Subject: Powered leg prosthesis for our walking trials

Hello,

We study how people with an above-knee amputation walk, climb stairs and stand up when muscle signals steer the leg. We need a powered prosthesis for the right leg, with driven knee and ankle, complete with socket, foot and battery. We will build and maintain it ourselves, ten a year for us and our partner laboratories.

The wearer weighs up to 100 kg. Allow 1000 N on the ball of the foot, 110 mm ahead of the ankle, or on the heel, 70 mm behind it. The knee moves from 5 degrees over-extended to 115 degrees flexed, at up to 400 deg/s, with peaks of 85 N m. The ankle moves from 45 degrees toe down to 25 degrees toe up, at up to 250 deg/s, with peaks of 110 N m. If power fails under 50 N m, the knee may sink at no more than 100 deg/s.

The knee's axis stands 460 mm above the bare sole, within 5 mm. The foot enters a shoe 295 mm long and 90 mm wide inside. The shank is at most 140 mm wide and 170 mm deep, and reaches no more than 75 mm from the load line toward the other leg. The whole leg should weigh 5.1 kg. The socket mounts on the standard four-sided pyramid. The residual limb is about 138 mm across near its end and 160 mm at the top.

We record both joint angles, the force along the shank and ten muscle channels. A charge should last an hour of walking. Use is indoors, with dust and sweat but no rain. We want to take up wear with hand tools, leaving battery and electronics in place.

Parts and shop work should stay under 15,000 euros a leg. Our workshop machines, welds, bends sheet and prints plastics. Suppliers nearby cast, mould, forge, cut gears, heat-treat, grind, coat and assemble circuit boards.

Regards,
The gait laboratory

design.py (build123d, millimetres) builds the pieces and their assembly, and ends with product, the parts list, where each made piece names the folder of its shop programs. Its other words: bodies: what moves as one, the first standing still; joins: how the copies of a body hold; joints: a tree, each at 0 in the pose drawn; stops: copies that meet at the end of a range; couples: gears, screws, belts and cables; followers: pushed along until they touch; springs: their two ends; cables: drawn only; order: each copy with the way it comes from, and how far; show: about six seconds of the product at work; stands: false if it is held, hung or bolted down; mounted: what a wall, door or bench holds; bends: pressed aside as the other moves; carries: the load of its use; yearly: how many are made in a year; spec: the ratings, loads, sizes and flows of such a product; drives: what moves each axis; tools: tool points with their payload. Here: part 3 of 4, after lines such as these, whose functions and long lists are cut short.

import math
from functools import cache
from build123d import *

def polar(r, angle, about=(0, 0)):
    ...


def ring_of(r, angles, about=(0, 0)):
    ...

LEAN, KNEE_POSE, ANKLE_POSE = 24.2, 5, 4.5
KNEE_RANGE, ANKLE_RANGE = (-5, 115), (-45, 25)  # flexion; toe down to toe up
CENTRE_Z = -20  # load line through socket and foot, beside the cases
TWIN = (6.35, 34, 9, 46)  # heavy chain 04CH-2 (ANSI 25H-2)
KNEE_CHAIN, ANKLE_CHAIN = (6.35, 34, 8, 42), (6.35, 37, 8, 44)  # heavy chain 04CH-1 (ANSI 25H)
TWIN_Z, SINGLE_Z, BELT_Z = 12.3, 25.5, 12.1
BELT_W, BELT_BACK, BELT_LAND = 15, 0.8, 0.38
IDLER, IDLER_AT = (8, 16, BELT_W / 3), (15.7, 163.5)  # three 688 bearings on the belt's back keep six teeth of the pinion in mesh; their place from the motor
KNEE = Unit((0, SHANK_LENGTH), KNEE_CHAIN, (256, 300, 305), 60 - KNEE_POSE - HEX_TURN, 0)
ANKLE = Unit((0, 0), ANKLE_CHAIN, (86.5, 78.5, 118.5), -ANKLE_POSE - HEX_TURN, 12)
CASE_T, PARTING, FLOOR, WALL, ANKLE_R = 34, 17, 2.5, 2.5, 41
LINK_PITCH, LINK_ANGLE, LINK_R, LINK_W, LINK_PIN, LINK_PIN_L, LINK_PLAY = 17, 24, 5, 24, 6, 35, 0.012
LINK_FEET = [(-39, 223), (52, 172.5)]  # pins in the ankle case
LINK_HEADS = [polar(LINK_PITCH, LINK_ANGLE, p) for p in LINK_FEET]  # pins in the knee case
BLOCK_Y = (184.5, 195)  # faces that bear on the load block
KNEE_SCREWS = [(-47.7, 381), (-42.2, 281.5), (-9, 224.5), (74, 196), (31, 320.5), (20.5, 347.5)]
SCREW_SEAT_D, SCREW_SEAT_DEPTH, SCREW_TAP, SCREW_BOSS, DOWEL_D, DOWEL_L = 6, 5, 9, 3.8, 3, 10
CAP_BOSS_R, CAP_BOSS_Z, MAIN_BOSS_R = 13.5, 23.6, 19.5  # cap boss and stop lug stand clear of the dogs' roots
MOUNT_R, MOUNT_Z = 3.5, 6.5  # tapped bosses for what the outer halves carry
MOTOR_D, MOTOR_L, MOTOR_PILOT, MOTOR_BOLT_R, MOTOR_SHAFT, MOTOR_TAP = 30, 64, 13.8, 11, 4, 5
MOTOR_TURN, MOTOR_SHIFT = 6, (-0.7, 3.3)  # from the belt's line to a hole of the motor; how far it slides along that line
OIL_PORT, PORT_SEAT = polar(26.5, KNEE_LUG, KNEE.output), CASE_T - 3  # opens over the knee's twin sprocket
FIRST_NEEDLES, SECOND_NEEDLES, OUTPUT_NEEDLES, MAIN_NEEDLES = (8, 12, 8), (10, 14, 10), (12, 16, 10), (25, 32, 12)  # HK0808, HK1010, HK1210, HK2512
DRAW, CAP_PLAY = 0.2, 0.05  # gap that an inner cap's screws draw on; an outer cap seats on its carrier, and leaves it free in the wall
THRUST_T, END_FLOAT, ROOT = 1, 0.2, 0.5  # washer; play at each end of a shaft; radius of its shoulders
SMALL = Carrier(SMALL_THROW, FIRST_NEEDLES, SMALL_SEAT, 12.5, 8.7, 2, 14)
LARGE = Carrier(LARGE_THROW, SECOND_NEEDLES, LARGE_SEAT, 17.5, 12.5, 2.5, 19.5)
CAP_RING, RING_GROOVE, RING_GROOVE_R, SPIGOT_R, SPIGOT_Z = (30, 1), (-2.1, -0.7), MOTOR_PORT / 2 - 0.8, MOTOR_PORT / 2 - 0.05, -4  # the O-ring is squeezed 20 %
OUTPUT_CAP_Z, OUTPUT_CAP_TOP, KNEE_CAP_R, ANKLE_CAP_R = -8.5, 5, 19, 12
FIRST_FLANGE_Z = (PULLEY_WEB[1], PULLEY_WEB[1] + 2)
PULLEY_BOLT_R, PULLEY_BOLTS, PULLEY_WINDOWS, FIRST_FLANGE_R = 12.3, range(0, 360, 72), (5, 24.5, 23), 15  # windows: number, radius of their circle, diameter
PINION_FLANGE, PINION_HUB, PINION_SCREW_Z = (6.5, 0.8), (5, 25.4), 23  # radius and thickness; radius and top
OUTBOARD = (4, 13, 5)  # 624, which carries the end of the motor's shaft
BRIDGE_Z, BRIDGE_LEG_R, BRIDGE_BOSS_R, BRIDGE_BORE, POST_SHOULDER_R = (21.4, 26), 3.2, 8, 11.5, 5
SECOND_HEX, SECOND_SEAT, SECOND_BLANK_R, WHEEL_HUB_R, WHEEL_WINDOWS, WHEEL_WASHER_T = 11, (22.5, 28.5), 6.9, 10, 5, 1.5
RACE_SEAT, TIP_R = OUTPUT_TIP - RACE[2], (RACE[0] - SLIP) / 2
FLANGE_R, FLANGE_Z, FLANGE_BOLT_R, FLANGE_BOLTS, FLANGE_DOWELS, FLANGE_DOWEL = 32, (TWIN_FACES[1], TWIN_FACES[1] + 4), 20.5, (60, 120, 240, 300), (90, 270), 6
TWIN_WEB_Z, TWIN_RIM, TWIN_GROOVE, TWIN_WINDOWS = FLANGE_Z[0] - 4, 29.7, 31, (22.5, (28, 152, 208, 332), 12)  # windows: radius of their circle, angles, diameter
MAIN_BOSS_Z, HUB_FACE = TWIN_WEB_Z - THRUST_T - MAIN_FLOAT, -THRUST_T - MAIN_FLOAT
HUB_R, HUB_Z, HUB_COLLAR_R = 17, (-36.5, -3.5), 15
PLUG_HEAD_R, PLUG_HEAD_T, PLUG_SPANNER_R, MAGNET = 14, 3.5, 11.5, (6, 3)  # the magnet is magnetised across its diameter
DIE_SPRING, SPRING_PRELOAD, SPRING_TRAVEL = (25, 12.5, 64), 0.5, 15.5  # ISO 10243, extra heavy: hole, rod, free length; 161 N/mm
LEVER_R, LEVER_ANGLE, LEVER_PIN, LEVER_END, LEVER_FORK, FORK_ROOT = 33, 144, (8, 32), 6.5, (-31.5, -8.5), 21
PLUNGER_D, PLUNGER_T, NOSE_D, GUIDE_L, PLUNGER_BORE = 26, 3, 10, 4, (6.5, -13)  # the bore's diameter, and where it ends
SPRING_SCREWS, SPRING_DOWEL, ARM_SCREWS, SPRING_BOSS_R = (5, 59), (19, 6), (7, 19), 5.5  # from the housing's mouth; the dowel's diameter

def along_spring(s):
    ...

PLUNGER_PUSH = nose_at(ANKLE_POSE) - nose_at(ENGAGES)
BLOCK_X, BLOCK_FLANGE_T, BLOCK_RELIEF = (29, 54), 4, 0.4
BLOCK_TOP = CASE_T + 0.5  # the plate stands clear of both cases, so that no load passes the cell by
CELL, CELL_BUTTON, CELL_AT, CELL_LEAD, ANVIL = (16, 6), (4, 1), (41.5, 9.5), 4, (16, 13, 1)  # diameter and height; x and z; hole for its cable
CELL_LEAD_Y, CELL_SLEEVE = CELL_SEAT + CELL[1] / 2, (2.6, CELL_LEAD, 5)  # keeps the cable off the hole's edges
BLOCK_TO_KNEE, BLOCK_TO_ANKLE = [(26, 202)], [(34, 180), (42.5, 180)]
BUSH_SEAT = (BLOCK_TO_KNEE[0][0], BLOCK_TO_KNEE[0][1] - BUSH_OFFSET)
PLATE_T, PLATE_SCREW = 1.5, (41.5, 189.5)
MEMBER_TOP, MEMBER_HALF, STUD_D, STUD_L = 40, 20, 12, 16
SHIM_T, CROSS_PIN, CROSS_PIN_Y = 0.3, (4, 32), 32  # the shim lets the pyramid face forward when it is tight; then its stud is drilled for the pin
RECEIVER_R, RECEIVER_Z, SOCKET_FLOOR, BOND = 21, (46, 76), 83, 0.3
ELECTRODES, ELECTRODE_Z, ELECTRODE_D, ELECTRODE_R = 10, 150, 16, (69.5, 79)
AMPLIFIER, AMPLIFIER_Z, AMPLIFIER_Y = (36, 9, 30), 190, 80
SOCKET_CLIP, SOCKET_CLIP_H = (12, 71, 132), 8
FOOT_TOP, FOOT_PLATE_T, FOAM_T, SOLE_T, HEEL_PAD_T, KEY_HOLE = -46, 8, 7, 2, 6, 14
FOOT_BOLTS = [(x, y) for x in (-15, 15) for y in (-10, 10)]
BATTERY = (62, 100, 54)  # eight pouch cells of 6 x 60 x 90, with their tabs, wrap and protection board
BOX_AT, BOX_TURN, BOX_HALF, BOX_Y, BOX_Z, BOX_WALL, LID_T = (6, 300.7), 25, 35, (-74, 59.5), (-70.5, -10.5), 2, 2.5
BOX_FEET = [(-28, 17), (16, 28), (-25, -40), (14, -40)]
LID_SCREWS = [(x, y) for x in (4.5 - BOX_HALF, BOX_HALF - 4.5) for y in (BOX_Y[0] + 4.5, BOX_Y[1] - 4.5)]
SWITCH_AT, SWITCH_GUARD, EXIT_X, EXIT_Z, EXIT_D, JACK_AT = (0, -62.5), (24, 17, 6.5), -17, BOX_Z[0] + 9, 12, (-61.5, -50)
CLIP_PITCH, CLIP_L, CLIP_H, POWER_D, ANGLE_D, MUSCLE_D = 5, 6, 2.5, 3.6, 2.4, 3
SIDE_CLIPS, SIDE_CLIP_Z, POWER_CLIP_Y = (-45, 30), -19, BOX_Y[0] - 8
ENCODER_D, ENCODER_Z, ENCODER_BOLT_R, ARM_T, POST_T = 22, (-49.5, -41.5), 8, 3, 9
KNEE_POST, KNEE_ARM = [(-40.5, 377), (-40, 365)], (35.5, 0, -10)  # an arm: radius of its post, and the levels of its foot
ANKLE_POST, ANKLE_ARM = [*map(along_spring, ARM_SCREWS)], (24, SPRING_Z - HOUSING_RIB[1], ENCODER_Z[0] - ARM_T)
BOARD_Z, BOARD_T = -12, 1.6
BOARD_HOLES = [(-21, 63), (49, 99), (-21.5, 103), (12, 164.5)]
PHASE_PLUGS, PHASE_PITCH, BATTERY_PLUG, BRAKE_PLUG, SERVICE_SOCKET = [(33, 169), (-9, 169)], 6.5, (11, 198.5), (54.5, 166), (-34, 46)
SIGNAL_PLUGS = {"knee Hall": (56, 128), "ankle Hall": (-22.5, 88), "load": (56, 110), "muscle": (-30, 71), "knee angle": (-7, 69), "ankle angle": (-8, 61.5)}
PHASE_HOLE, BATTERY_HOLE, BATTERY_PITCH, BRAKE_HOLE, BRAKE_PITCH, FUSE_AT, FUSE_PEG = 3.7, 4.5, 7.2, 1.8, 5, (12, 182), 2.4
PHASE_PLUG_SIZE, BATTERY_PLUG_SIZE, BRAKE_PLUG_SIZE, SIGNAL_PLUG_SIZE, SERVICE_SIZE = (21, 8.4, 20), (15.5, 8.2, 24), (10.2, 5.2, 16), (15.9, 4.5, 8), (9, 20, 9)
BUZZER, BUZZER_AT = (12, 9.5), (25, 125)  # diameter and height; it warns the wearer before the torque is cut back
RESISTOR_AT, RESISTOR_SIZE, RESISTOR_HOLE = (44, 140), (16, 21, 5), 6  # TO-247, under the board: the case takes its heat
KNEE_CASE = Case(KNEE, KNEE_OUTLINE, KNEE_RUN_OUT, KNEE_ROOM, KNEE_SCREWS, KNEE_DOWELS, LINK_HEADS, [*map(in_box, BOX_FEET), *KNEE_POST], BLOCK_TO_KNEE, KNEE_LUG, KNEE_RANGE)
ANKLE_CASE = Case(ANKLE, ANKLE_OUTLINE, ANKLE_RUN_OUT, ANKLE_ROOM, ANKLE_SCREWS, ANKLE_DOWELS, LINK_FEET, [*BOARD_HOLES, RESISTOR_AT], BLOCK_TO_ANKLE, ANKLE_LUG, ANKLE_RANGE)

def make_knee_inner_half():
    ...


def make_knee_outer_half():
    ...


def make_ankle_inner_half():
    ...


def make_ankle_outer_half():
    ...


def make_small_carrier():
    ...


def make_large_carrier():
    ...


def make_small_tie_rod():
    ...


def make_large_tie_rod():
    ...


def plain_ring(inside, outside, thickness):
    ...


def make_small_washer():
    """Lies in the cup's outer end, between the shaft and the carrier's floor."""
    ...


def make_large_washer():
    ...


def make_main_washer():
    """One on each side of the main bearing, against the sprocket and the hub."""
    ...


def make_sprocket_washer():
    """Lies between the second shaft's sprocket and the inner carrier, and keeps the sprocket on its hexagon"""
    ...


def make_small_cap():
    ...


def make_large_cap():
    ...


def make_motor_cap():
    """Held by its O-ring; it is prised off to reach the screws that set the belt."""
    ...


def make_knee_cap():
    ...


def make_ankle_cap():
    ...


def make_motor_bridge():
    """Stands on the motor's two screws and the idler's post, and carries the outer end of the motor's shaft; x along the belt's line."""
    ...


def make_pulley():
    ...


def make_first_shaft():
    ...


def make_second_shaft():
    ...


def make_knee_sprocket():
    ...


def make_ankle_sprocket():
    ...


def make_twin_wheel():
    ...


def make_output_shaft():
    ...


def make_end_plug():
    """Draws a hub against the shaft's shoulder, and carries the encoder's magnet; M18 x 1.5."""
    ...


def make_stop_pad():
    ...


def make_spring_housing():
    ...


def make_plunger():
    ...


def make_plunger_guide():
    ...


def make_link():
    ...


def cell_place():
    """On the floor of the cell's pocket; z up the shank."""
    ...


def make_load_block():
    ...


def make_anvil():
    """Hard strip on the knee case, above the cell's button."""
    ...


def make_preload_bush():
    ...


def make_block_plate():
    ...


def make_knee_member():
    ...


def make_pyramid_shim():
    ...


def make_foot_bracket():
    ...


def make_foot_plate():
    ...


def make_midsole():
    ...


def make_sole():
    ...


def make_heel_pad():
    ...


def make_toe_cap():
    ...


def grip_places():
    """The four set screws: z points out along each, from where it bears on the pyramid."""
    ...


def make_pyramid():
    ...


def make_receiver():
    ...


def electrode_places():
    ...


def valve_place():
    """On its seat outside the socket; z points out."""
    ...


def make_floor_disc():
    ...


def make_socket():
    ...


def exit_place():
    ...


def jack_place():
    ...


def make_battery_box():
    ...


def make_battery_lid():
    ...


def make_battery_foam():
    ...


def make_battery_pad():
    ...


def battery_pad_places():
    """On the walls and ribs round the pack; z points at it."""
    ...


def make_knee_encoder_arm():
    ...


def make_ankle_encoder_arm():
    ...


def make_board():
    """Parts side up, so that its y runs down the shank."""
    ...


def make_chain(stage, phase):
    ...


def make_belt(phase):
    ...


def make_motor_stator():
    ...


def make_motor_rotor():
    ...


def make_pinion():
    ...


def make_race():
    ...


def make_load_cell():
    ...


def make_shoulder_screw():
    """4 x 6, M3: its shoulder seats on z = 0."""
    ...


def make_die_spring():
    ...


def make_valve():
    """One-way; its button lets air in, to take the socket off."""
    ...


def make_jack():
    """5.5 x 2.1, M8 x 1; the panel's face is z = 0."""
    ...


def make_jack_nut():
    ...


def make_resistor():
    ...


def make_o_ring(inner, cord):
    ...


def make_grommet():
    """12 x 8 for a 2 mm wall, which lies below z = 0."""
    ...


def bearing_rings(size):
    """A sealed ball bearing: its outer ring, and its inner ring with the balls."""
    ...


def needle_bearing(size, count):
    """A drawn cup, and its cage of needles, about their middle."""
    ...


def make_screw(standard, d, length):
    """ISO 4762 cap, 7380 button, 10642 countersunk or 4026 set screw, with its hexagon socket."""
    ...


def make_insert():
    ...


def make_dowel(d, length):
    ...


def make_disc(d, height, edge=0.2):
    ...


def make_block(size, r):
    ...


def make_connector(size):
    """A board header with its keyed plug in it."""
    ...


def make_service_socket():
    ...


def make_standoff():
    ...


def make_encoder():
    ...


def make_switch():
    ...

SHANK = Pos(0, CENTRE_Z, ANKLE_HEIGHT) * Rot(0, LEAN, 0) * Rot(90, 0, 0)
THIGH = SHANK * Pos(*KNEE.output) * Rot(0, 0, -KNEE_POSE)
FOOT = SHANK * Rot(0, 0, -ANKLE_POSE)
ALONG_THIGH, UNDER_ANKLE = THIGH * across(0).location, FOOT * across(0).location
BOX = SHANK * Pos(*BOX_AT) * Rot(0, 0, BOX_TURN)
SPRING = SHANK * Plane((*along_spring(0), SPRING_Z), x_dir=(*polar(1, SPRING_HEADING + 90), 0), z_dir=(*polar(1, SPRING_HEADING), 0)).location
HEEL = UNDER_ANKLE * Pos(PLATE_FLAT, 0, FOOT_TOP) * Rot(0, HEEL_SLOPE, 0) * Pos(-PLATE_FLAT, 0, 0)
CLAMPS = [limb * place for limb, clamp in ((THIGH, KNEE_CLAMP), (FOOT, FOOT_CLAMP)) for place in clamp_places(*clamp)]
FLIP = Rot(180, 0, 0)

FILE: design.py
UNITS, CASES = (KNEE, ANKLE), (KNEE_CASE, ANKLE_CASE)


def at(p, z=0, turn=0):
    return SHANK * Pos(*p, z) * Rot(0, 0, turn)


def spindles(k):
    """Both units' shaft k, counted from the output, as it is turned."""
    return [at(unit.shafts[k], 0, unit.turns[k]) for unit in UNITS]


def walls(k):
    """The carriers of shaft k: knee outer, knee inner, ankle outer, ankle inner."""
    return [at((unit.large, unit.small)[k - 1], z, unit.throws[k - 1]) * side for unit in UNITS for z, side in ((0, FLIP), (CASE_T, Location()))]


def caps(k):
    """Their caps: an outer one is drawn down onto its carrier."""
    return [place * Pos(0, 0, -DRAW * (w % 2 == 0)) for w, place in enumerate(walls(k))]


def loop_place(unit, k, z):
    return at(unit.shafts[k], z, unit.lines[k])


def on_board(p, turn=0):
    return at(p, BOARD_Z - BOARD_T, turn) * FLIP


if __name__ == "__main__":
    first_cup, first_needles = needle_bearing(FIRST_NEEDLES, 15)
    second_cup, second_needles = needle_bearing(SECOND_NEEDLES, 18)
    output_cup, output_needles = needle_bearing(OUTPUT_NEEDLES, 22)
    main_cup, main_needles = needle_bearing(MAIN_NEEDLES, 24)
    outboard_outer, outboard_inner = bearing_rings(OUTBOARD)
    idler_outer, idler_inner = bearing_rings(IDLER)
    small_carrier, large_carrier, small_cap, large_cap = make_small_carrier(), make_large_carrier(), make_small_cap(), make_large_cap()
    small_rod, large_rod, small_washer, large_washer, main_washer = make_small_tie_rod(), make_large_tie_rod(), make_small_washer(), make_large_washer(), make_main_washer()
    motor_cap, bridge, pulley, pad, link, sprocket_washer = make_motor_cap(), make_motor_bridge(), make_pulley(), make_stop_pad(), make_link(), make_sprocket_washer()
    first_shaft, second_shaft, twin_wheel, output_shaft, end_plug = make_first_shaft(), make_second_shaft(), make_twin_wheel(), make_output_shaft(), make_end_plug()
    stator, rotor, pinion, encoder, standoff = make_motor_stator(), make_motor_rotor(), make_pinion(), make_encoder(), make_standoff()
    screw, dowel, disc, connector = map(cache, (make_screw, make_dowel, make_disc, make_connector))
    insert, cap_ring, battery_pad, race = make_insert(), make_o_ring(*CAP_RING), make_battery_pad(), make_race()
    idlers = [at(unit.idler, BELT_Z - BELT_W / 2 + k * IDLER[2]) for unit in UNITS for k in range(3)]
    under_plate = FOOT_TOP - FOOT_PLATE_T
    assembly = Compound(children=[
        SHANK * make_knee_outer_half(),  # Knee outer half-1
        SHANK * make_knee_inner_half(),  # Knee inner half-1
        SHANK * make_ankle_outer_half(),  # Ankle outer half-1
        SHANK * make_ankle_inner_half(),  # Ankle inner half-1
        *[at(p, CASE_T - SCREW_SEAT_DEPTH) * screw(4762, 3, 20) for case in CASES for p in case.screws],  # Case screw
        *[at(p, PARTING - DOWEL_L / 2) * dowel(DOWEL_D, DOWEL_L) for case in CASES for p in case.dowels],  # Case dowel
        at(OIL_PORT, PORT_SEAT) * screw(4762, 3, 5),  # Port screw-1
        *[at((0, 0), CAP_BOSS_Z) * place * pad for case in CASES for place in case.pads],  # Stop pad
        *[place * small_carrier for place in walls(2)],  # Small carrier
        *[place * small_cap for place in caps(2)],  # Small cap
        *[place * Pos(*p, SMALL.top) * screw(10642, 2, 8) for place in caps(2) for p in SMALL.screws],  # Small cap screw
        *[place * Pos(SMALL.eccentric, 0, SMALL.floor - FIRST_NEEDLES[2] / 2) * first_cup for place in walls(2)],  # First bearing cup
        *[place * Pos(SMALL.eccentric, 0, SMALL.floor - FIRST_NEEDLES[2] / 2) * first_needles for place in walls(2)],  # First bearing needles
        *[place * Pos(SMALL.eccentric, 0, SMALL.floor - THRUST_T) * small_washer for place in walls(2)],  # Small washer
        *[at(unit.first, 0, unit.throws[1]) * small_rod for unit in UNITS],  # Small tie rod
        *[place * large_carrier for place in walls(1)],  # Large carrier
        *[place * large_cap for place in caps(1)],  # Large cap
        *[place * Pos(*p, LARGE.top) * screw(10642, 2.5, 10) for place in caps(1) for p in LARGE.screws],  # Large cap screw
        *[place * Pos(LARGE.eccentric, 0, LARGE.floor - SECOND_NEEDLES[2] / 2) * second_cup for place in walls(1)],  # Second bearing cup
        *[place * Pos(LARGE.eccentric, 0, LARGE.floor - SECOND_NEEDLES[2] / 2) * second_needles for place in walls(1)],  # Second bearing needles
        *[place * Pos(LARGE.eccentric, 0, LARGE.floor - THRUST_T) * large_washer for place in walls(1)],  # Large washer
        *[at(unit.second, 0, unit.throws[0]) * large_rod for unit in UNITS],  # Large tie rod
        *[at(unit.motor, CASE_T) * motor_cap for unit in UNITS],  # Motor cap
        *[at(unit.motor, CASE_T + sum(RING_GROOVE) / 2) * cap_ring for unit in UNITS],  # Cap ring
        at(KNEE.output, CASE_T) * make_knee_cap(),  # Knee cap-1
        at(ANKLE.output, CASE_T) * make_ankle_cap(),  # Ankle cap-1
        *[at(unit.output, CASE_T + OUTPUT_CAP_TOP) * screw(4026, 4, 3) for unit in UNITS],  # Grease screw
        *[at(unit.output, CASE_T + OUTPUT_CAP_Z + 0.5 + OUTPUT_NEEDLES[2] / 2) * output_cup for unit in UNITS],  # Output bearing cup
        *[at(unit.output, CASE_T + OUTPUT_CAP_Z + 0.5 + OUTPUT_NEEDLES[2] / 2) * output_needles for unit in UNITS],  # Output bearing needles
        *[at(unit.output, MAIN_BOSS_Z / 2) * main_cup for unit in UNITS],  # Main bearing cup
        *[at(unit.output, MAIN_BOSS_Z / 2) * main_needles for unit in UNITS],  # Main bearing needles
        *[at(unit.output, z) * main_washer for unit in UNITS for z in (MAIN_BOSS_Z, -THRUST_T)],  # Main washer
        *[at(unit.motor, 0, unit.lines[2] + MOTOR_TURN) * stator for unit in UNITS],  # Motor stator
        *[at(unit.motor, 0, unit.lines[2]) * bridge for unit in UNITS],  # Motor bridge
        *[at(p, BRIDGE_Z[1]) * screw(4762, 3, 30) for case in CASES for p in case.motor_screws],  # Motor screw
        *[at(unit.motor, BRIDGE_Z[1]) * outboard_outer for unit in UNITS],  # Outboard bearing outer
        *[at(unit.motor, BRIDGE_Z[1]) * outboard_inner for unit in UNITS],  # Outboard bearing inner
        *[place * idler_outer for place in idlers],  # Idler bearing outer
        *[place * idler_inner for place in idlers],  # Idler bearing inner
        *[place * rotor for place in spindles(3)],  # Motor rotor
        *[place * pinion for place in spindles(3)],  # Motor pinion
        *[place * Pos(4.6, 0, PINION_SCREW_Z) * Rot(0, 90, 0) * screw(4026, 3, 3) for place in spindles(3)],  # Pinion screw
        *[place * first_shaft for place in spindles(2)],  # First shaft
        *[place * pulley for place in spindles(2)],  # Pulley
        *[place * Pos(*p, FIRST_FLANGE_Z[1]) * screw(4762, 3, 6) for place in spindles(2) for p in ring_of(PULLEY_BOLT_R, PULLEY_BOLTS)],  # Pulley screw
        *[place * second_shaft for place in spindles(1)],  # Second shaft
        spindles(1)[0] * make_knee_sprocket(),  # Knee sprocket-1
        spindles(1)[1] * make_ankle_sprocket(),  # Ankle sprocket-1
        *[place * Pos(0, 0, SECOND_SEAT[1]) * sprocket_washer for place in spindles(1)],  # Sprocket washer
        *[place * output_shaft for place in spindles(0)],  # Output shaft
        *[place * Pos(0, 0, RACE_SEAT) * race for place in spindles(0)],  # Output race
        *[place * twin_wheel for place in spindles(0)],  # Twin sprocket
        *[place * Pos(*p, FLANGE_Z[1]) * screw(10642, 4, 8) for place in spindles(0) for p in ring_of(FLANGE_BOLT_R, FLANGE_BOLTS)],  # Sprocket screw
        *[place * Pos(*p, TWIN_WEB_Z) * dowel(FLANGE_DOWEL, 8) for place in spindles(0) for p in ring_of(FLANGE_BOLT_R, FLANGE_DOWELS)],  # Sprocket dowel
        *[place * Pos(0, 0, HUB_Z[0]) * end_plug for place in spindles(0)],  # End plug
        *[place * Pos(0, 0, HUB_Z[0] - PLUG_HEAD_T) * disc(*MAGNET) for place in spindles(0)],  # Encoder magnet
        *[place * screw(4762, 5, 16) for place in CLAMPS],  # Clamp screw
        loop_place(KNEE, 0, TWIN_Z) * make_chain(TWIN, KNEE.phases[0]),  # Knee twin chain-1
        loop_place(KNEE, 1, SINGLE_Z) * make_chain(KNEE_CHAIN, KNEE.phases[1]),  # Knee chain-1
        loop_place(KNEE, 2, BELT_Z) * make_belt(KNEE.phases[2]),  # Knee belt-1
        loop_place(ANKLE, 0, TWIN_Z) * make_chain(TWIN, ANKLE.phases[0]),  # Ankle twin chain-1
        loop_place(ANKLE, 1, SINGLE_Z) * make_chain(ANKLE_CHAIN, ANKLE.phases[1]),  # Ankle chain-1
        loop_place(ANKLE, 2, BELT_Z) * make_belt(ANKLE.phases[2]),  # Ankle belt-1
        SPRING * make_spring_housing(),  # Spring housing-1
        *[at(along_spring(s), MOUNT_Z) * screw(10642, 4, 12) for s in SPRING_SCREWS],  # Housing screw
        at(along_spring(SPRING_DOWEL[0]), -6) * dowel(SPRING_DOWEL[1], 12),  # Housing dowel-1
        SPRING * Pos(0, 0, GUIDE_L + PLUNGER_T + PLUNGER_PUSH) * make_die_spring(),  # Ankle spring-1
        SPRING * Pos(0, 0, PLUNGER_PUSH) * make_plunger(),  # Plunger-1
        SPRING * make_plunger_guide(),  # Plunger guide-1
        FOOT * Pos(*polar(LEVER_R, LEVER_ANGLE), CENTRE_Z - LEVER_PIN[1] / 2) * dowel(*LEVER_PIN),  # Lever pin-1
        *[at(p, PARTING - LINK_W / 2, LINK_ANGLE) * link for p in LINK_FEET],  # Link
        *[at(p, PARTING - LINK_PIN_L / 2) * dowel(LINK_PIN, LINK_PIN_L) for p in LINK_FEET + LINK_HEADS],  # Link pin
        SHANK * make_load_block(),  # Load block-1
        SHANK * cell_place() * make_load_cell(),  # Load cell-1
        at((CELL_AT[0], CELL_LEAD_Y), -BLOCK_FLANGE_T) * plain_ring(*CELL_SLEEVE),  # Cable sleeve-1
        at((CELL_AT[0], BLOCK_Y[1]), CELL_AT[1]) * Rot(90, 0, 0) * make_anvil(),  # Anvil-1
        at(BUSH_SEAT) * FLIP * make_preload_bush(),  # Preload bush-1
        at(BLOCK_TO_KNEE[0]) * FLIP * make_shoulder_screw(),  # Preload screw-1
        *[at(p, -BLOCK_FLANGE_T) * FLIP * screw(4762, 3, 12) for p in BLOCK_TO_ANKLE],  # Block screw
        at((0, 0), BLOCK_TOP) * make_block_plate(),  # Block plate-1
        at(PLATE_SCREW, BLOCK_TOP + PLATE_T) * screw(7380, 3, 6),  # Plate screw-1
        THIGH * make_knee_member(),  # Knee member-1
        ALONG_THIGH * Pos(0, 0, MEMBER_TOP - SHIM_T) * make_pyramid_shim(),  # Pyramid shim-1
        ALONG_THIGH * make_pyramid(),  # Pyramid-1
        THIGH * Pos(0, CROSS_PIN_Y, CENTRE_Z - CROSS_PIN[1] / 2) * dowel(*CROSS_PIN),  # Cross pin-1
        ALONG_THIGH * make_receiver(),  # Receiver-1
        *[ALONG_THIGH * place * Pos(0, 0, 12) * screw(4026, 8, 12) for place in grip_places()],  # Alignment screw
        ALONG_THIGH * make_socket(),  # Socket-1
        ALONG_THIGH * make_floor_disc(),  # Floor disc-1
        ALONG_THIGH * Pos(0, 0, SOCKET_FLOOR) * screw(10642, 10, 20),  # Socket screw-1
        ALONG_THIGH * valve_place() * make_valve(),  # Suction valve-1
        *[ALONG_THIGH * place * disc(ELECTRODE_D, ELECTRODE_R[1] - ELECTRODE_R[0], 1) for place in electrode_places()],  # Electrode
        ALONG_THIGH * Pos(0, AMPLIFIER_Y + AMPLIFIER[1] / 2, AMPLIFIER_Z - AMPLIFIER[2] / 2) * make_block(AMPLIFIER, 2),  # Electrode amplifier-1
        FOOT * make_foot_bracket(),  # Foot bracket-1
        UNDER_ANKLE * Pos(0, 0, under_plate) * make_foot_plate(),  # Foot plate-1
        *[UNDER_ANKLE * Pos(*p, under_plate) * FLIP * screw(10642, 6, 20) for p in FOOT_BOLTS],  # Foot screw
        UNDER_ANKLE * Pos(0, 0, under_plate - FOAM_T) * make_midsole(),  # Midsole-1
        UNDER_ANKLE * Pos(0, 0, under_plate - FOAM_T - SOLE_T) * make_sole(),  # Sole-1
        HEEL * make_heel_pad(),  # Heel pad-1
        UNDER_ANKLE * make_toe_cap(),  # Toe cap-1
        at(KNEE.output) * make_knee_encoder_arm(),  # Knee encoder arm-1
        at(ANKLE.output) * make_ankle_encoder_arm(),  # Ankle encoder arm-1
        *[at(p, arm[2]) * FLIP * screw(4762, 3, 16) for post, arm in ((KNEE_POST, KNEE_ARM), (ANKLE_POST, ANKLE_ARM)) for p in post],  # Arm screw
        *[at(unit.output, ENCODER_Z[0]) * encoder for unit in UNITS],  # Encoder
        *[at(p, ENCODER_Z[0] - ARM_T) * FLIP * screw(4762, 2.5, 8) for unit in UNITS for p in ring_of(ENCODER_BOLT_R, (0, 180), unit.output)],  # Encoder screw
        BOX * make_battery_box(),  # Battery box-1
        BOX * exit_place() * make_grommet(),  # Grommet-1
        BOX * jack_place() * make_jack(),  # Charging socket-1
        BOX * jack_place() * Pos(0, 0, -BOX_WALL) * FLIP * make_jack_nut(),  # Socket nut-1

        *[BOX * Pos(*p, -4) * FLIP * screw(4762, 3, 10) for p in BOX_FEET],  # Box screw
        *[BOX * Pos(*p, BOX_Z[0]) * FLIP * insert for p in LID_SCREWS],  # Lid insert
        *[BOX * place * battery_pad for place in battery_pad_places()],  # Battery pad
        BOX * Pos(0, 0, BOX_Z[1] - BOX_WALL) * FLIP * make_block(BATTERY, 3),  # Battery-1
        BOX * Pos(0, 0, BOX_Z[0]) * make_battery_foam(),  # Battery foam-1
        BOX * make_battery_lid(),  # Battery lid-1
        *[BOX * Pos(*p, BOX_Z[0] - LID_T) * FLIP * screw(7380, 3, 8) for p in LID_SCREWS],  # Lid screw
        BOX * Pos(*SWITCH_AT, BOX_Z[0] - LID_T) * FLIP * make_switch(),  # Main switch-1
        at(RESISTOR_AT) * FLIP * make_resistor(),  # Brake resistor-1
        at(RESISTOR_AT, -RESISTOR_SIZE[2]) * FLIP * screw(4762, 3, 10),  # Resistor screw-1
        *[at(p) * FLIP * standoff for p in BOARD_HOLES],  # Standoff
        at((0, 0), BOARD_Z) * FLIP * make_board(),  # Control board-1
        *[on_board(p) * screw(7380, 3, 6) for p in BOARD_HOLES],  # Board screw
        on_board(PHASE_PLUGS[0]) * connector(PHASE_PLUG_SIZE),  # Knee phase connector-1
        on_board(PHASE_PLUGS[1]) * connector(PHASE_PLUG_SIZE),  # Ankle phase connector-1
        on_board(BATTERY_PLUG) * connector(BATTERY_PLUG_SIZE),  # Battery connector-1
        on_board(BRAKE_PLUG, 90) * connector(BRAKE_PLUG_SIZE),  # Brake connector-1
        *[on_board(p, 0 if "angle" in name else 90) * connector(SIGNAL_PLUG_SIZE) for name, p in SIGNAL_PLUGS.items()],  # Signal connector
        on_board(BUZZER_AT) * disc(*BUZZER),  # Buzzer-1
        on_board(SERVICE_SOCKET) * make_service_socket(),  # Service socket-1
    ])


# ---- The product


def where(frame, *p):
    return [round(v, 3) for v in (frame * Pos(*p)).position]


def toward(frame, *v):
    return [round(c, 5) for c in (frame * Pos(*v)).position - frame.position]


def copies(name, first, count=1):
    return [f"{name}-{first + k + 1}" for k in range(count)]


def of_unit(u, name, count=1):
    """The copies in unit u: 0 is the knee, 1 the ankle."""
    return copies(name, u * count, count)


def put(names, way=None, travel=30):
    names = [names] if isinstance(names, str) else names
    return {"put": names, "from": way, "travel": travel} if way else {"put": names}


def group(name, *steps):
    return {"group": name, "steps": list(steps)}


def all_copies(steps):
    return [n for step in steps for n in (all_copies(step["steps"]) if "steps" in step else step["put"]) if n[0] != "@"]


INNER, OUTER = toward(SHANK, 0, 0, 1), toward(SHANK, 0, 0, -1)
THIGH_UP, FOOT_UP, FOOT_DOWN = toward(THIGH, 0, 1, 0), toward(FOOT, 0, 1, 0), toward(FOOT, 0, -1, 0)
ALONG_LINKS = toward(SHANK, *polar(1, LINK_ANGLE), 0)
ALONG_SPRING, OUT_OF_MOUTH = toward(SPRING, 0, 0, 1), toward(SPRING, 0, 0, -1)
SIDES, HUBS = ("Knee", "Ankle"), ("Knee member-1", "Foot bracket-1")
PLUGS = [*(f"{side} phase connector-1" for side in SIDES), "Battery connector-1", "Brake connector-1", *copies("Signal connector", 0, len(SIGNAL_PLUGS)), "Buzzer-1", "Service socket-1"]


def laid_on(name):
    return {"put": [name], "in_place": "wound"}


def carrier_steps(w, inside, outside):
    """Both carriers of wall w go in from inside, with their bearings, and in an outer wall their tie rods; their caps from outside."""
    n, steps = w + 1, []
    for size, shaft in (("Small", "First"), ("Large", "Second")):
        rod = [put(f"{size} tie rod-{w // 2 + 1}", inside, 14)] * (w % 2 == 0)
        steps += [group(f"{size.lower()} carrier {n}", put(f"{size} carrier-{n}"), put([f"{shaft} bearing cup-{n}", f"{shaft} bearing needles-{n}"], inside, 14), put(f"{size} washer-{n}", inside, 14), *rod),
                  put(f"@{size.lower()} carrier {n}", inside)]
    return [*steps, put([f"Small cap-{n}", f"Large cap-{n}"], outside, 12), put(of_unit(w, "Small cap screw", 2) + of_unit(w, "Large cap screw", 2), outside, 14)]


SPRING_STEPS = [put("Housing dowel-1", OUTER, 10), group("spring", put("Spring housing-1"), put("Ankle spring-1", OUT_OF_MOUTH, 80), put("Plunger-1", OUT_OF_MOUTH, 20), put("Plunger guide-1", OUT_OF_MOUTH, 20)),
                put("@spring", OUTER, 20), put(copies("Housing screw", 0, 2), INNER, 28)]


def unit_steps(u):
    # The belt is dropped over the pinion. Both endless chains are hung on their sprockets in the hand, and the three shafts are lowered into the case with them.
    side, n = SIDES[u], u + 1
    return [put(f"{side} outer half-1"), put(of_unit(u, "Case dowel", 2), INNER, 10), put([f"Main bearing cup-{n}", f"Main bearing needles-{n}"], OUTER, 16),
            *carrier_steps(2 * u, INNER, OUTER), *SPRING_STEPS * u,
            group(f"motor {n}", put([f"Motor stator-{n}", f"Motor rotor-{n}"]), put(f"Motor pinion-{n}", INNER, 32), put(f"Pinion screw-{n}", toward(spindles(3)[u], 1, 0, 0), 16)),
            put(f"@motor {n}", OUTER, 40), laid_on(f"{side} belt-1"),
            group(f"bridge {n}", put(f"Motor bridge-{n}"), put([f"Outboard bearing outer-{n}", f"Outboard bearing inner-{n}"], INNER, 8),
                  *(put([f"Idler bearing outer-{k}", f"Idler bearing inner-{k}"], OUTER, 20) for k in range(3 * n, 3 * u, -1))),
            put(f"@bridge {n}", INNER, 35), put(of_unit(u, "Motor screw", 2), INNER, 40), put(f"Main washer-{2 * u + 1}", INNER, 10),
            group(f"output {n}", put(f"Output shaft-{n}"), put(f"Output race-{n}", INNER, 14), put(f"Twin sprocket-{n}", OUTER, 58), put(of_unit(u, "Sprocket dowel", 2), INNER, 25), put(of_unit(u, "Sprocket screw", 4), INNER, 25)),
            group(f"first shaft {n}", put(f"First shaft-{n}"), put(f"Pulley-{n}", OUTER, 28), put(of_unit(u, "Pulley screw", len(PULLEY_BOLTS)), INNER, 32)),
            group(f"gears {n}", put(f"@output {n}"), put(f"Second shaft-{n}", INNER, 45), laid_on(f"{side} twin chain-1"),
                  put(f"@first shaft {n}", INNER, 45), put(f"{side} sprocket-1", INNER, 22), laid_on(f"{side} chain-1")),
            put(f"@gears {n}", INNER, 85), put(f"Sprocket washer-{n}", INNER, 14),
            group(f"inner half {n}", put(f"{side} inner half-1"), put(of_unit(u, "Stop pad", 2), OUTER, 16), *carrier_steps(2 * u + 1, OUTER, INNER),
                  group(f"output cap {n}", put(f"{side} cap-1"), put([f"Output bearing cup-{n}", f"Output bearing needles-{n}"], OUTER, 14), put(f"Grease screw-{n}", INNER, 6)),
                  put(f"@output cap {n}", INNER, 20)),
            put(f"@inner half {n}", INNER), put(copies("Case screw", u * len(KNEE_SCREWS), len(CASES[u].screws)), INNER, 40),
            group(f"motor cap {n}", put(f"Motor cap-{n}"), put(f"Cap ring-{n}", OUTER, 5)), put(f"@motor cap {n}", INNER, 16), put(f"Main washer-{2 * n}", OUTER, 70)]


ORDER = [*unit_steps(1), put(copies("Link", 0, 2), ALONG_LINKS, 20), put(copies("Link pin", 0, 2), INNER, 48),
         group("knee unit", *unit_steps(0), put("Port screw-1", INNER, 20), put("Anvil-1", toward(SHANK, 0, -1, 0), 25)), put("@knee unit", ALONG_LINKS, 160), put(copies("Link pin", 2, 2), INNER, 48),
         group("load block", put("Load block-1"), put("Load cell-1", toward(SHANK, 0, 1, 0), 32), put(["Preload bush-1", "Cable sleeve-1"], OUTER, 8)),
         put("@load block", OUTER, 100), put(copies("Block screw", 0, 2), OUTER, 80), put("Preload screw-1", OUTER, 80), put("Block plate-1", INNER, 12), put("Plate screw-1", INNER, 16),
         group("foot", put("Foot bracket-1"), put("Lever pin-1", OUTER, 50), put("Foot plate-1", FOOT_DOWN, 10), put(copies("Foot screw", 0, 4), FOOT_DOWN),
               put("Toe cap-1", toward(FOOT, -1, 0, 0), 70), put("Midsole-1", FOOT_DOWN, 12), put("Sole-1", FOOT_DOWN, 12), put("Heel pad-1", FOOT_UP, 90)),
         {**put("@foot", OUTER, 90), "aside": {"Plunger-1": toward(SPRING, 0, 0, 5)}},
         group("knee member", put("Knee member-1"), put("Pyramid shim-1", THIGH_UP, 5), put("Pyramid-1", THIGH_UP), put("Cross pin-1", OUTER, 40)),
         put("@knee member", OUTER, 70), put(copies("End plug", 0, 2), OUTER, 50), put(copies("Encoder magnet", 0, 2), OUTER),
         *(put(f"Clamp screw-{k + 1}", toward(place, 0, 0, 1), 25) for k, place in enumerate(CLAMPS)),
         *(step for u, side in enumerate(SIDES) for step in (
             group(f"encoder {u + 1}", put(f"{side} encoder arm-1"), put(f"Encoder-{u + 1}", INNER, 55), put(of_unit(u, "Encoder screw", 2), OUTER, 12)),
             put(f"@encoder {u + 1}", OUTER, 70), put(of_unit(u, "Arm screw", 2), OUTER, 75))),
         put("Brake resistor-1", OUTER, 70), put("Resistor screw-1", OUTER, 75), put(copies("Standoff", 0, len(BOARD_HOLES)), OUTER, 75),
         group("board", put("Control board-1"), put(PLUGS, OUTER, 10)), put("@board", OUTER, 60), put(copies("Board screw", 0, len(BOARD_HOLES)), OUTER, 60),
         group("battery box", put("Battery box-1"), put(copies("Lid insert", 0, 4), OUTER, 8), put("Charging socket-1", toward(BOX, 1, 0, 0), 16),
               {"put": ["Socket nut-1"], "path": [toward(BOX, -14, 0, 0), toward(BOX, 0, 0, -30)]}, put(copies("Battery pad", 0, 4), OUTER, 55)),
         put("@battery box", OUTER, 70), put(copies("Box screw", 0, 4), OUTER, 75), put("Battery-1", OUTER, 65), put("Grommet-1", OUTER, 20),
         group("lid", put("Battery lid-1"), put("Main switch-1", OUTER, 28), put("Battery foam-1", INNER, 18)), put("@lid", OUTER, 20), put(copies("Lid screw", 0, 4), OUTER, 20),
         group("socket", put("Socket-1"), put("Receiver-1", toward(THIGH, 0, -1, 0)), put("Floor disc-1", THIGH_UP, 210), put("Socket screw-1", THIGH_UP, 210),
               put("Suction valve-1", toward(ALONG_THIGH * valve_place(), 0, 0, 1), 20),
               *(put(f"Electrode-{k + 1}", toward(ALONG_THIGH * place, 0, 0, 1), 20) for k, place in enumerate(electrode_places())), put("Electrode amplifier-1", OUTER, 10)),
         put("@socket", THIGH_UP), *(put(f"Alignment screw-{k + 1}", toward(ALONG_THIGH * place, 0, 0, 1), 25) for k, place in enumerate(grip_places()))]


def output_parts(u):
    return [HUBS[u], *(f"{name}-{u + 1}" for name in ("Output shaft", "Output race", "Twin sprocket", "End plug", "Encoder magnet", "Main bearing needles", "Output bearing needles")),
            *of_unit(u, "Sprocket screw", 4), *of_unit(u, "Sprocket dowel", 2), *of_unit(u, "Clamp screw", 2)]


MOVING = {"foot": ["Foot plate-1", "Midsole-1", "Sole-1", "Heel pad-1", "Toe cap-1", "Lever pin-1", *copies("Foot screw", 0, 4), *output_parts(1)], "plunger": ["Plunger-1"]}
THIGH_PARTS = ["Socket-1", "Socket screw-1", "Floor disc-1", "Suction valve-1", "Receiver-1", "Pyramid-1", "Pyramid shim-1", "Cross pin-1", "Electrode amplifier-1",
               *copies("Alignment screw", 0, 4), *copies("Electrode", 0, ELECTRODES), *output_parts(0)]
JOINTS = [{"name": "knee", "type": "hinge", "on": "thigh", "moves": "shank", "at": where(SHANK, *KNEE.output, PARTING), "axis": INNER, "range": [a - KNEE_POSE for a in KNEE_RANGE]},
          {"name": "ankle", "type": "hinge", "on": "shank", "moves": "foot", "at": where(SHANK, *ANKLE.output, PARTING), "axis": OUTER, "range": [a - ANKLE_POSE for a in ANKLE_RANGE]},
          {"name": "plunger", "type": "slide", "on": "shank", "moves": "plunger", "at": where(SPRING, 0, 0, 0), "axis": ALONG_SPRING, "range": [round(s - PLUNGER_PUSH, 2) for s in (0, SPRING_TRAVEL)]}]
# Glue on a thread is thread locker, which every screw of the leg gets; only those that turn or carry the wearer are listed
JOINS = [["Load cell-1", "Load block-1", "glue"], ["Anvil-1", "Knee outer half-1", "glue"], *([name, "Load block-1", "glue"] for name in ("Preload bush-1", "Cable sleeve-1", "Block plate-1")),
         ["Main switch-1", "Battery lid-1", "snap"], ["Battery foam-1", "Battery lid-1", "glue"], *([name, "Battery box-1", "glue"] for name in copies("Battery pad", 0, 4)),
         *([name, "Socket-1", "glue"] for name in ("Receiver-1", "Floor disc-1", "Suction valve-1", "Electrode amplifier-1", *copies("Electrode", 0, ELECTRODES))),
         *([name, "Battery box-1", "press"] for name in copies("Lid insert", 0, 4)),
         *([name, "Foot plate-1", "glue"] for name in ("Midsole-1", "Heel pad-1", "Toe cap-1")), ["Sole-1", "Midsole-1", "glue"],
         ["Pyramid-1", "Knee member-1", "glue"], ["Cross pin-1", "Knee member-1", "press"], ["Lever pin-1", "Foot bracket-1", "press"],
         ["Plunger guide-1", "Spring housing-1", "press"], ["Housing dowel-1", "Ankle outer half-1", "press"], *([name, "Spring housing-1", "glue"] for name in copies("Housing screw", 0, 2)),
         *([name, "Foot bracket-1", "glue"] for name in copies("Foot screw", 0, len(FOOT_BOLTS))),
         *([name, "Receiver-1", "glue"] for name in ("Socket screw-1", *copies("Alignment screw", 0, 4))), *([name, "Control board-1", "solder"] for name in PLUGS)]
COUPLES, BENDS = [], []
STOPS = [{"joint": "plunger", "at": end, "between": ["Plunger-1", name]} for end, name in zip(JOINTS[2]["range"], ("Plunger guide-1", "Spring housing-1"))]
for u, (side, unit) in enumerate(zip(SIDES, UNITS)):
    n, joint = u + 1, side.lower()
    spindle = [f"{joint} second shaft", f"{joint} first shaft", f"{joint} rotor", f"{joint} idler"]
    MOVING[spindle[0]] = [f"Second shaft-{n}", f"{side} sprocket-1", f"Sprocket washer-{n}", *of_unit(u, "Second bearing needles", 2)]
    MOVING[spindle[1]] = [f"First shaft-{n}", f"Pulley-{n}", *of_unit(u, "Pulley screw", len(PULLEY_BOLTS)), *of_unit(u, "First bearing needles", 2)]
    MOVING[spindle[2]] = [f"Motor rotor-{n}", f"Motor pinion-{n}", f"Pinion screw-{n}", f"Outboard bearing inner-{n}"]
    MOVING[spindle[3]] = of_unit(u, "Idler bearing outer", 3)
    JOINTS += [{"name": name, "type": "hinge", "on": "shank", "moves": name, "at": where(SHANK, *p, BELT_Z), "axis": OUTER} for name, p in zip(spindle, [*unit.shafts[1:], unit.idler])]
    COUPLES += [{"follows": spindle[0], "drive": joint, "between": [f"Second shaft-{n}", f"Twin sprocket-{n}"], "belt": f"{side} twin chain-1"},
                {"follows": spindle[1], "drive": spindle[0], "between": [f"First shaft-{n}", f"{side} sprocket-1"], "belt": f"{side} chain-1"},
                {"follows": spindle[2], "drive": spindle[1], "between": [f"Motor pinion-{n}", f"Pulley-{n}"], "belt": f"{side} belt-1"},
                {"follows": spindle[3], "drive": spindle[1], "between": [MOVING[spindle[3]][1], f"Pulley-{n}"], "belt": f"{side} belt-1", "crossed": True}]
    STOPS += [{"joint": joint, "at": end, "between": [f"Output shaft-{n}", f"{side} inner half-1"]} for end in JOINTS[u]["range"]]
    BENDS += [[pad, f"Output shaft-{n}"] for pad in of_unit(u, "Stop pad", 2)]
    JOINS += [*([name, f"{side} outer half-1", "press"] for name in (*of_unit(u, "Case dowel", 2), f"Main bearing cup-{n}", *of_unit(1 - u, "Link pin", 2))),
              *([f"Cap ring-{n}", name, "press"] for name in (f"{side} inner half-1", f"Motor cap-{n}")), *([name, f"{side} inner half-1", "glue"] for name in (f"{side} cap-1", *of_unit(u, "Stop pad", 2))),
              *([f"First bearing cup-{w}", f"Small carrier-{w}", "press"] for w in (2 * n - 1, 2 * n)),
              *([f"Second bearing cup-{w}", f"Large carrier-{w}", "press"] for w in (2 * n - 1, 2 * n)), [f"Output bearing cup-{n}", f"{side} cap-1", "press"],
              *([f"{size} tie rod-{n}", f"{size} carrier-{2 * n - 1}", "glue"] for size in ("Small", "Large")),
              [f"Outboard bearing outer-{n}", f"Motor bridge-{n}", "press"], *([name, f"Motor bridge-{n}", "glue"] for name in of_unit(u, "Idler bearing inner", 3)),
              *([name, f"Twin sprocket-{n}", "press"] for name in of_unit(u, "Sprocket dowel", 2)), [f"Output race-{n}", f"Output shaft-{n}", "glue"], [HUBS[u], f"Output shaft-{n}", "clamp"],
              [f"{side} sprocket-1", f"Second shaft-{n}", "glue"], [f"Encoder magnet-{n}", f"End plug-{n}", "glue"], [f"Grease screw-{n}", f"{side} cap-1", "glue"],
              [f"Motor pinion-{n}", f"Motor rotor-{n}", "glue"], [f"Pinion screw-{n}", f"Motor pinion-{n}", "glue"], [f"End plug-{n}", f"Output shaft-{n}", "glue"],
              *([name, f"Pulley-{n}", "glue"] for name in of_unit(u, "Pulley screw", len(PULLEY_BOLTS))),
              *([name, f"Twin sprocket-{n}", "glue"] for name in of_unit(u, "Sprocket screw", len(FLANGE_BOLTS)))]
SHANK_PARTS = [name for name in all_copies(ORDER) if name not in THIGH_PARTS and not any(name in parts for parts in MOVING.values())]


def lead(d, finish, start, *points, end):
    """A cable through (frame, x, y, z) points; start and end are its directions there, in those points' frames."""
    spots = [Vector(where(*p)) for p in points]
    ways = [((b - a).normalized() + (c - b).normalized()).normalized() for a, b, c in zip(spots, spots[1:], spots[2:])]
    ways = [toward(points[0][0], *start), *([round(v, 4) for v in way] for way in ways), toward(points[-1][0], *end)]
    return {"d": d, "finish": finish, "through": [["thigh" if p[0] is ALONG_THIGH else "shank", list(spot), way] for p, spot, way in zip(points, spots, ways)]}


def on_shank(*points):
    return [(SHANK, *p) for p in points]


def plug_top(p, size, dx=0, dy=0):
    return SHANK, p[0] + dx, p[1] + dy, BOARD_Z - BOARD_T - size[2]


def signal(name, d, *points, end):
    return lead(d, "black plastic", OUT, plug_top(SIGNAL_PLUGS[name], SIGNAL_PLUG_SIZE), *points, end=end)


def along_box(way):
    """Through the clips on the battery box's front wall."""
    return [(BOX, -BOX_HALF - CLIP_H, y, SIDE_CLIP_Z + way * CLIP_PITCH / 2) for y in (SIDE_CLIPS[0] - 15, *SIDE_CLIPS, SIDE_CLIPS[1] + 20)]


OUT, IN, DOWN_BOX = (0, 0, -1), (0, 0, 1), (0, -1, 0)
PHASES, POLES = ("black plastic", "red plastic", "white plastic"), ((1, "red plastic"), (-1, "black plastic"))
POWER_BEND = {1: [(30, 201, -62), (24, 194, -56)], -1: [(24, 205, -61), (16, 196, -55)]}
BRAKE_BEND = {1: [(56, 175, -36), (61, 181, -27), (53, 177, -11)], -1: [(57, 172, -40), (59, 185, -28), (58, 178, -12), (44, 164, -5)]}
TAB_Z, ENCODER_LEAD_Z = BOX_Z[0] - LID_T + 17, ENCODER_Z[1] - 3
FRONT_LOOP = [[(-21, 155, -46), (-27, 127, -38), (-35, 107, -30), (-49, 111, -28), (-46, 135, -28), (-54, 164, -28), (-54, 189, -32), (-43, 198, -56), (-31, 200, -73)],
              [(-16, 153, -50), (-25, 127, -42), (-34, 106, -33), (-48, 110, -31), (-47, 136, -31), (-52, 161, -31), (-49, 186, -36), (-43, 194, -58), (-29, 196, -74)],
              [(-11, 151, -54), (-23, 127, -46), (-33, 105, -36), (-47, 109, -34), (-43, 135, -33), (-46, 160, -30), (-46, 182, -33), (-42, 190, -56), (-29, 192, -73)]]
# Rails: the pack gives 29.6 V (33.6 V full), 40 A and 80 A for 10 s, through its own protection, J1 and the 40 A fuse F1 to both bridges. Both drives at peak torque and full speed take 70 A.
#   U1 makes 12 V, 0.5 A for gate drivers and relays, U2 5 V, 0.5 A for Hall sensors, encoders, amplifier and buzzer, U3 3.3 V for the controller and the load cell.
# Knee motor: bridge Q1-Q6, 40 A peak, three phase leads from J2, Hall sensors and thermistor on J4. Ankle motor: Q7-Q12, 47 A peak, leads from J3, sensors on J5.
#   Shunts in two leads of each motor measure its torque; as the winding gets hot, the buzzer sounds first, and the controller cuts the torque back only while the leg is unloaded.
# Brake: without supply, or with the controller in reset, relays K1 and K2 drop and short the knee's windings, so that it sinks at about 80 degrees a second under 50 N m.
#   The ankle then rests on its spring. The main switch works the pack's cut-off by two thin leads, and so cuts both drives.
# Chopper: Q14 and J11 switch the brake resistor across the rail, 10 A, when the pack takes no more of what the motors give back.
# Load cell: J6, on 3.3 V, to the instrument amplifier. Electrode amplifier: CAN on J7, across the knee. Knee and ankle encoders: SSI on J8 and J9.
# The pack is charged through the socket in its box, 33.6 V, 2 A. J10 is the service socket.
CABLES = [*(lead(1.6, "white plastic", DOWN_BOX, (BOX, x, -BATTERY[1] / 2, TAB_Z + 9), (BOX, x, SWITCH_AT[1], TAB_Z), end=OUT) for x in (-3.5, 3.5)),
          *(lead(1.6, colour, DOWN_BOX, (BOX, 12, -BATTERY[1] / 2, JACK_AT[1] + 1.5 * way), (BOX, BOX_HALF - 13, JACK_AT[0], JACK_AT[1] + 1.5 * way), end=(1, 0, 0)) for way, colour in POLES),
          *(lead(POWER_D, colour, DOWN_BOX, *((BOX, EXIT_X + way * (POWER_D / 2 + 0.1), y, EXIT_Z) for y in (-BATTERY[1] / 2, BOX_Y[0] + 2)),
                 *((BOX, EXIT_X + way * CLIP_PITCH / 2, POWER_CLIP_Y + y, EXIT_Z) for y in (1, -CLIP_L / 2)),
                 *on_shank(*POWER_BEND[way]), plug_top(BATTERY_PLUG, BATTERY_PLUG_SIZE, way * BATTERY_PITCH / 2), end=IN) for way, colour in POLES),
          *(lead(1.6, colour, OUT, plug_top(BRAKE_PLUG, BRAKE_PLUG_SIZE, 0, way * BRAKE_PITCH / 2), *on_shank(*BRAKE_BEND[way], (RESISTOR_AT[0] + 5 * way, RESISTOR_AT[1] + 20, -RESISTOR_SIZE[2] / 2)), end=(0, -1, 0))
            for way, colour in POLES),
          *(lead(2.4, colour, OUT, plug_top(PHASE_PLUGS[0], PHASE_PLUG_SIZE, (k - 1) * PHASE_PITCH),
                 *on_shank((32 + 5 * k, 176, -58), (42 + 4 * k, 201, -75), (KNEE.motor[0] + 3.5 * k - 5, KNEE.motor[1] - 7, -MOTOR_L)), end=IN) for k, colour in enumerate(PHASES)),
          *(lead(2.4, colour, OUT, plug_top(PHASE_PLUGS[1], PHASE_PLUG_SIZE, (k - 1) * PHASE_PITCH),
                 *on_shank(*FRONT_LOOP[k], (ANKLE.motor[0] - 4, ANKLE.motor[1] + 7.5 - 3.5 * k, -MOTOR_L)), end=IN) for k, colour in enumerate(PHASES)),
          signal("knee Hall", 2.6, *on_shank((56, 138, -42), (55, 175, -60), (56, 211, -78), (KNEE.motor[0] + 5, KNEE.motor[1] + 4, -MOTOR_L)), end=IN),
          signal("ankle Hall", 2.6, *on_shank((-15, 100, -44), (-6, 135, -62), (-8, 175, -77), (ANKLE.motor[0] + 5, ANKLE.motor[1] - 3, -MOTOR_L)), end=IN),
          signal("load", 2, *on_shank((52, 122, -31), (49, 160, -31), (52, 175, -29), (57, 186, -15), (45, CELL_LEAD_Y, -8), (CELL_AT[0], CELL_LEAD_Y, -3), (CELL_AT[0], CELL_LEAD_Y, CELL_AT[1] - CELL[0] / 2)), end=IN),
          signal("ankle angle", ANGLE_D, *on_shank((-11, 56, -37), (-18, 41, -44), (-18, 22, ENCODER_LEAD_Z), (*polar(ENCODER_D / 2, 140), ENCODER_LEAD_Z)), end=(*polar(1, -40), 0)),
          signal("knee angle", ANGLE_D, *on_shank((-3, 82, -38), (5, 130, -48), (3, 178, -46), (2, 204, -41), (1, 219, -24)), *along_box(1),
                 *on_shank((-54, 346, -25), (-30, 364, -42), (-8, 376, ENCODER_LEAD_Z), (*polar(ENCODER_D / 2, 260, KNEE.output), ENCODER_LEAD_Z)), end=(*polar(1, 80), 0)),
          signal("muscle", MUSCLE_D, *on_shank((-20, 78, -40), (3, 128, -54), (3, 178, -52), (2, 205, -47), (0, 220, -30)), *along_box(-1), *on_shank((-54, 347, -34), (-33, 370, -60), (-12, 398, -72)),
                 *((ALONG_THIGH, *p) for p in ((0, 62, 35), (9, 74, 85), *((SOCKET_CLIP[0], SOCKET_CLIP[1] + SOCKET_CLIP_H, SOCKET_CLIP[2] + z) for z in (-12, 0, 12)),
                                               (SOCKET_CLIP[0], AMPLIFIER_Y + 4.5, AMPLIFIER_Z - AMPLIFIER[2] / 2))), end=(0, 0, 1)),
          lead(1.6, "black plastic", (0, 0, -1), (ALONG_THIGH, 0, AMPLIFIER_Y + 2, AMPLIFIER_Z - AMPLIFIER[2] / 2), (ALONG_THIGH, 0, 77, ELECTRODE_Z + ELECTRODE_D / 2), end=(0, 0, -1)),
          *(lead(1.6, "black plastic", (*polar(1, a + 96), 0), *((ALONG_THIGH, *polar(76.5, a + b), ELECTRODE_Z) for b in (6, 18, 30)), end=(*polar(1, a + 120), 0))
            for a in range(90, 414, 360 // ELECTRODES))]


def made(name, material, finish, **more):
    return {name: {"folder": name.lower().replace(" ", "_"), "material": material, "finish": finish, **more}}


def bought(name, sold_as, finish, material=None, grams=None, **more):
    return {name: {"bought": sold_as, "finish": finish, **({"material": material, "grams": grams} if material else {}), **more}}


def thread(d, pitch, start, end, male=False):
    return {"male": male, "d": d, "pitch": pitch, "from": list(start), "to": list(end)}


ALLOY, SATIN, BLACK_STEEL = "aluminium 7075-T6", "aluminium", "blackened steel"
MOTOR_NAME = "brushless motor 30 x 64, four-pole, 36 V 200 W, 119 mN m, shaft 4 x 31, with Hall sensors and winding thermistor"
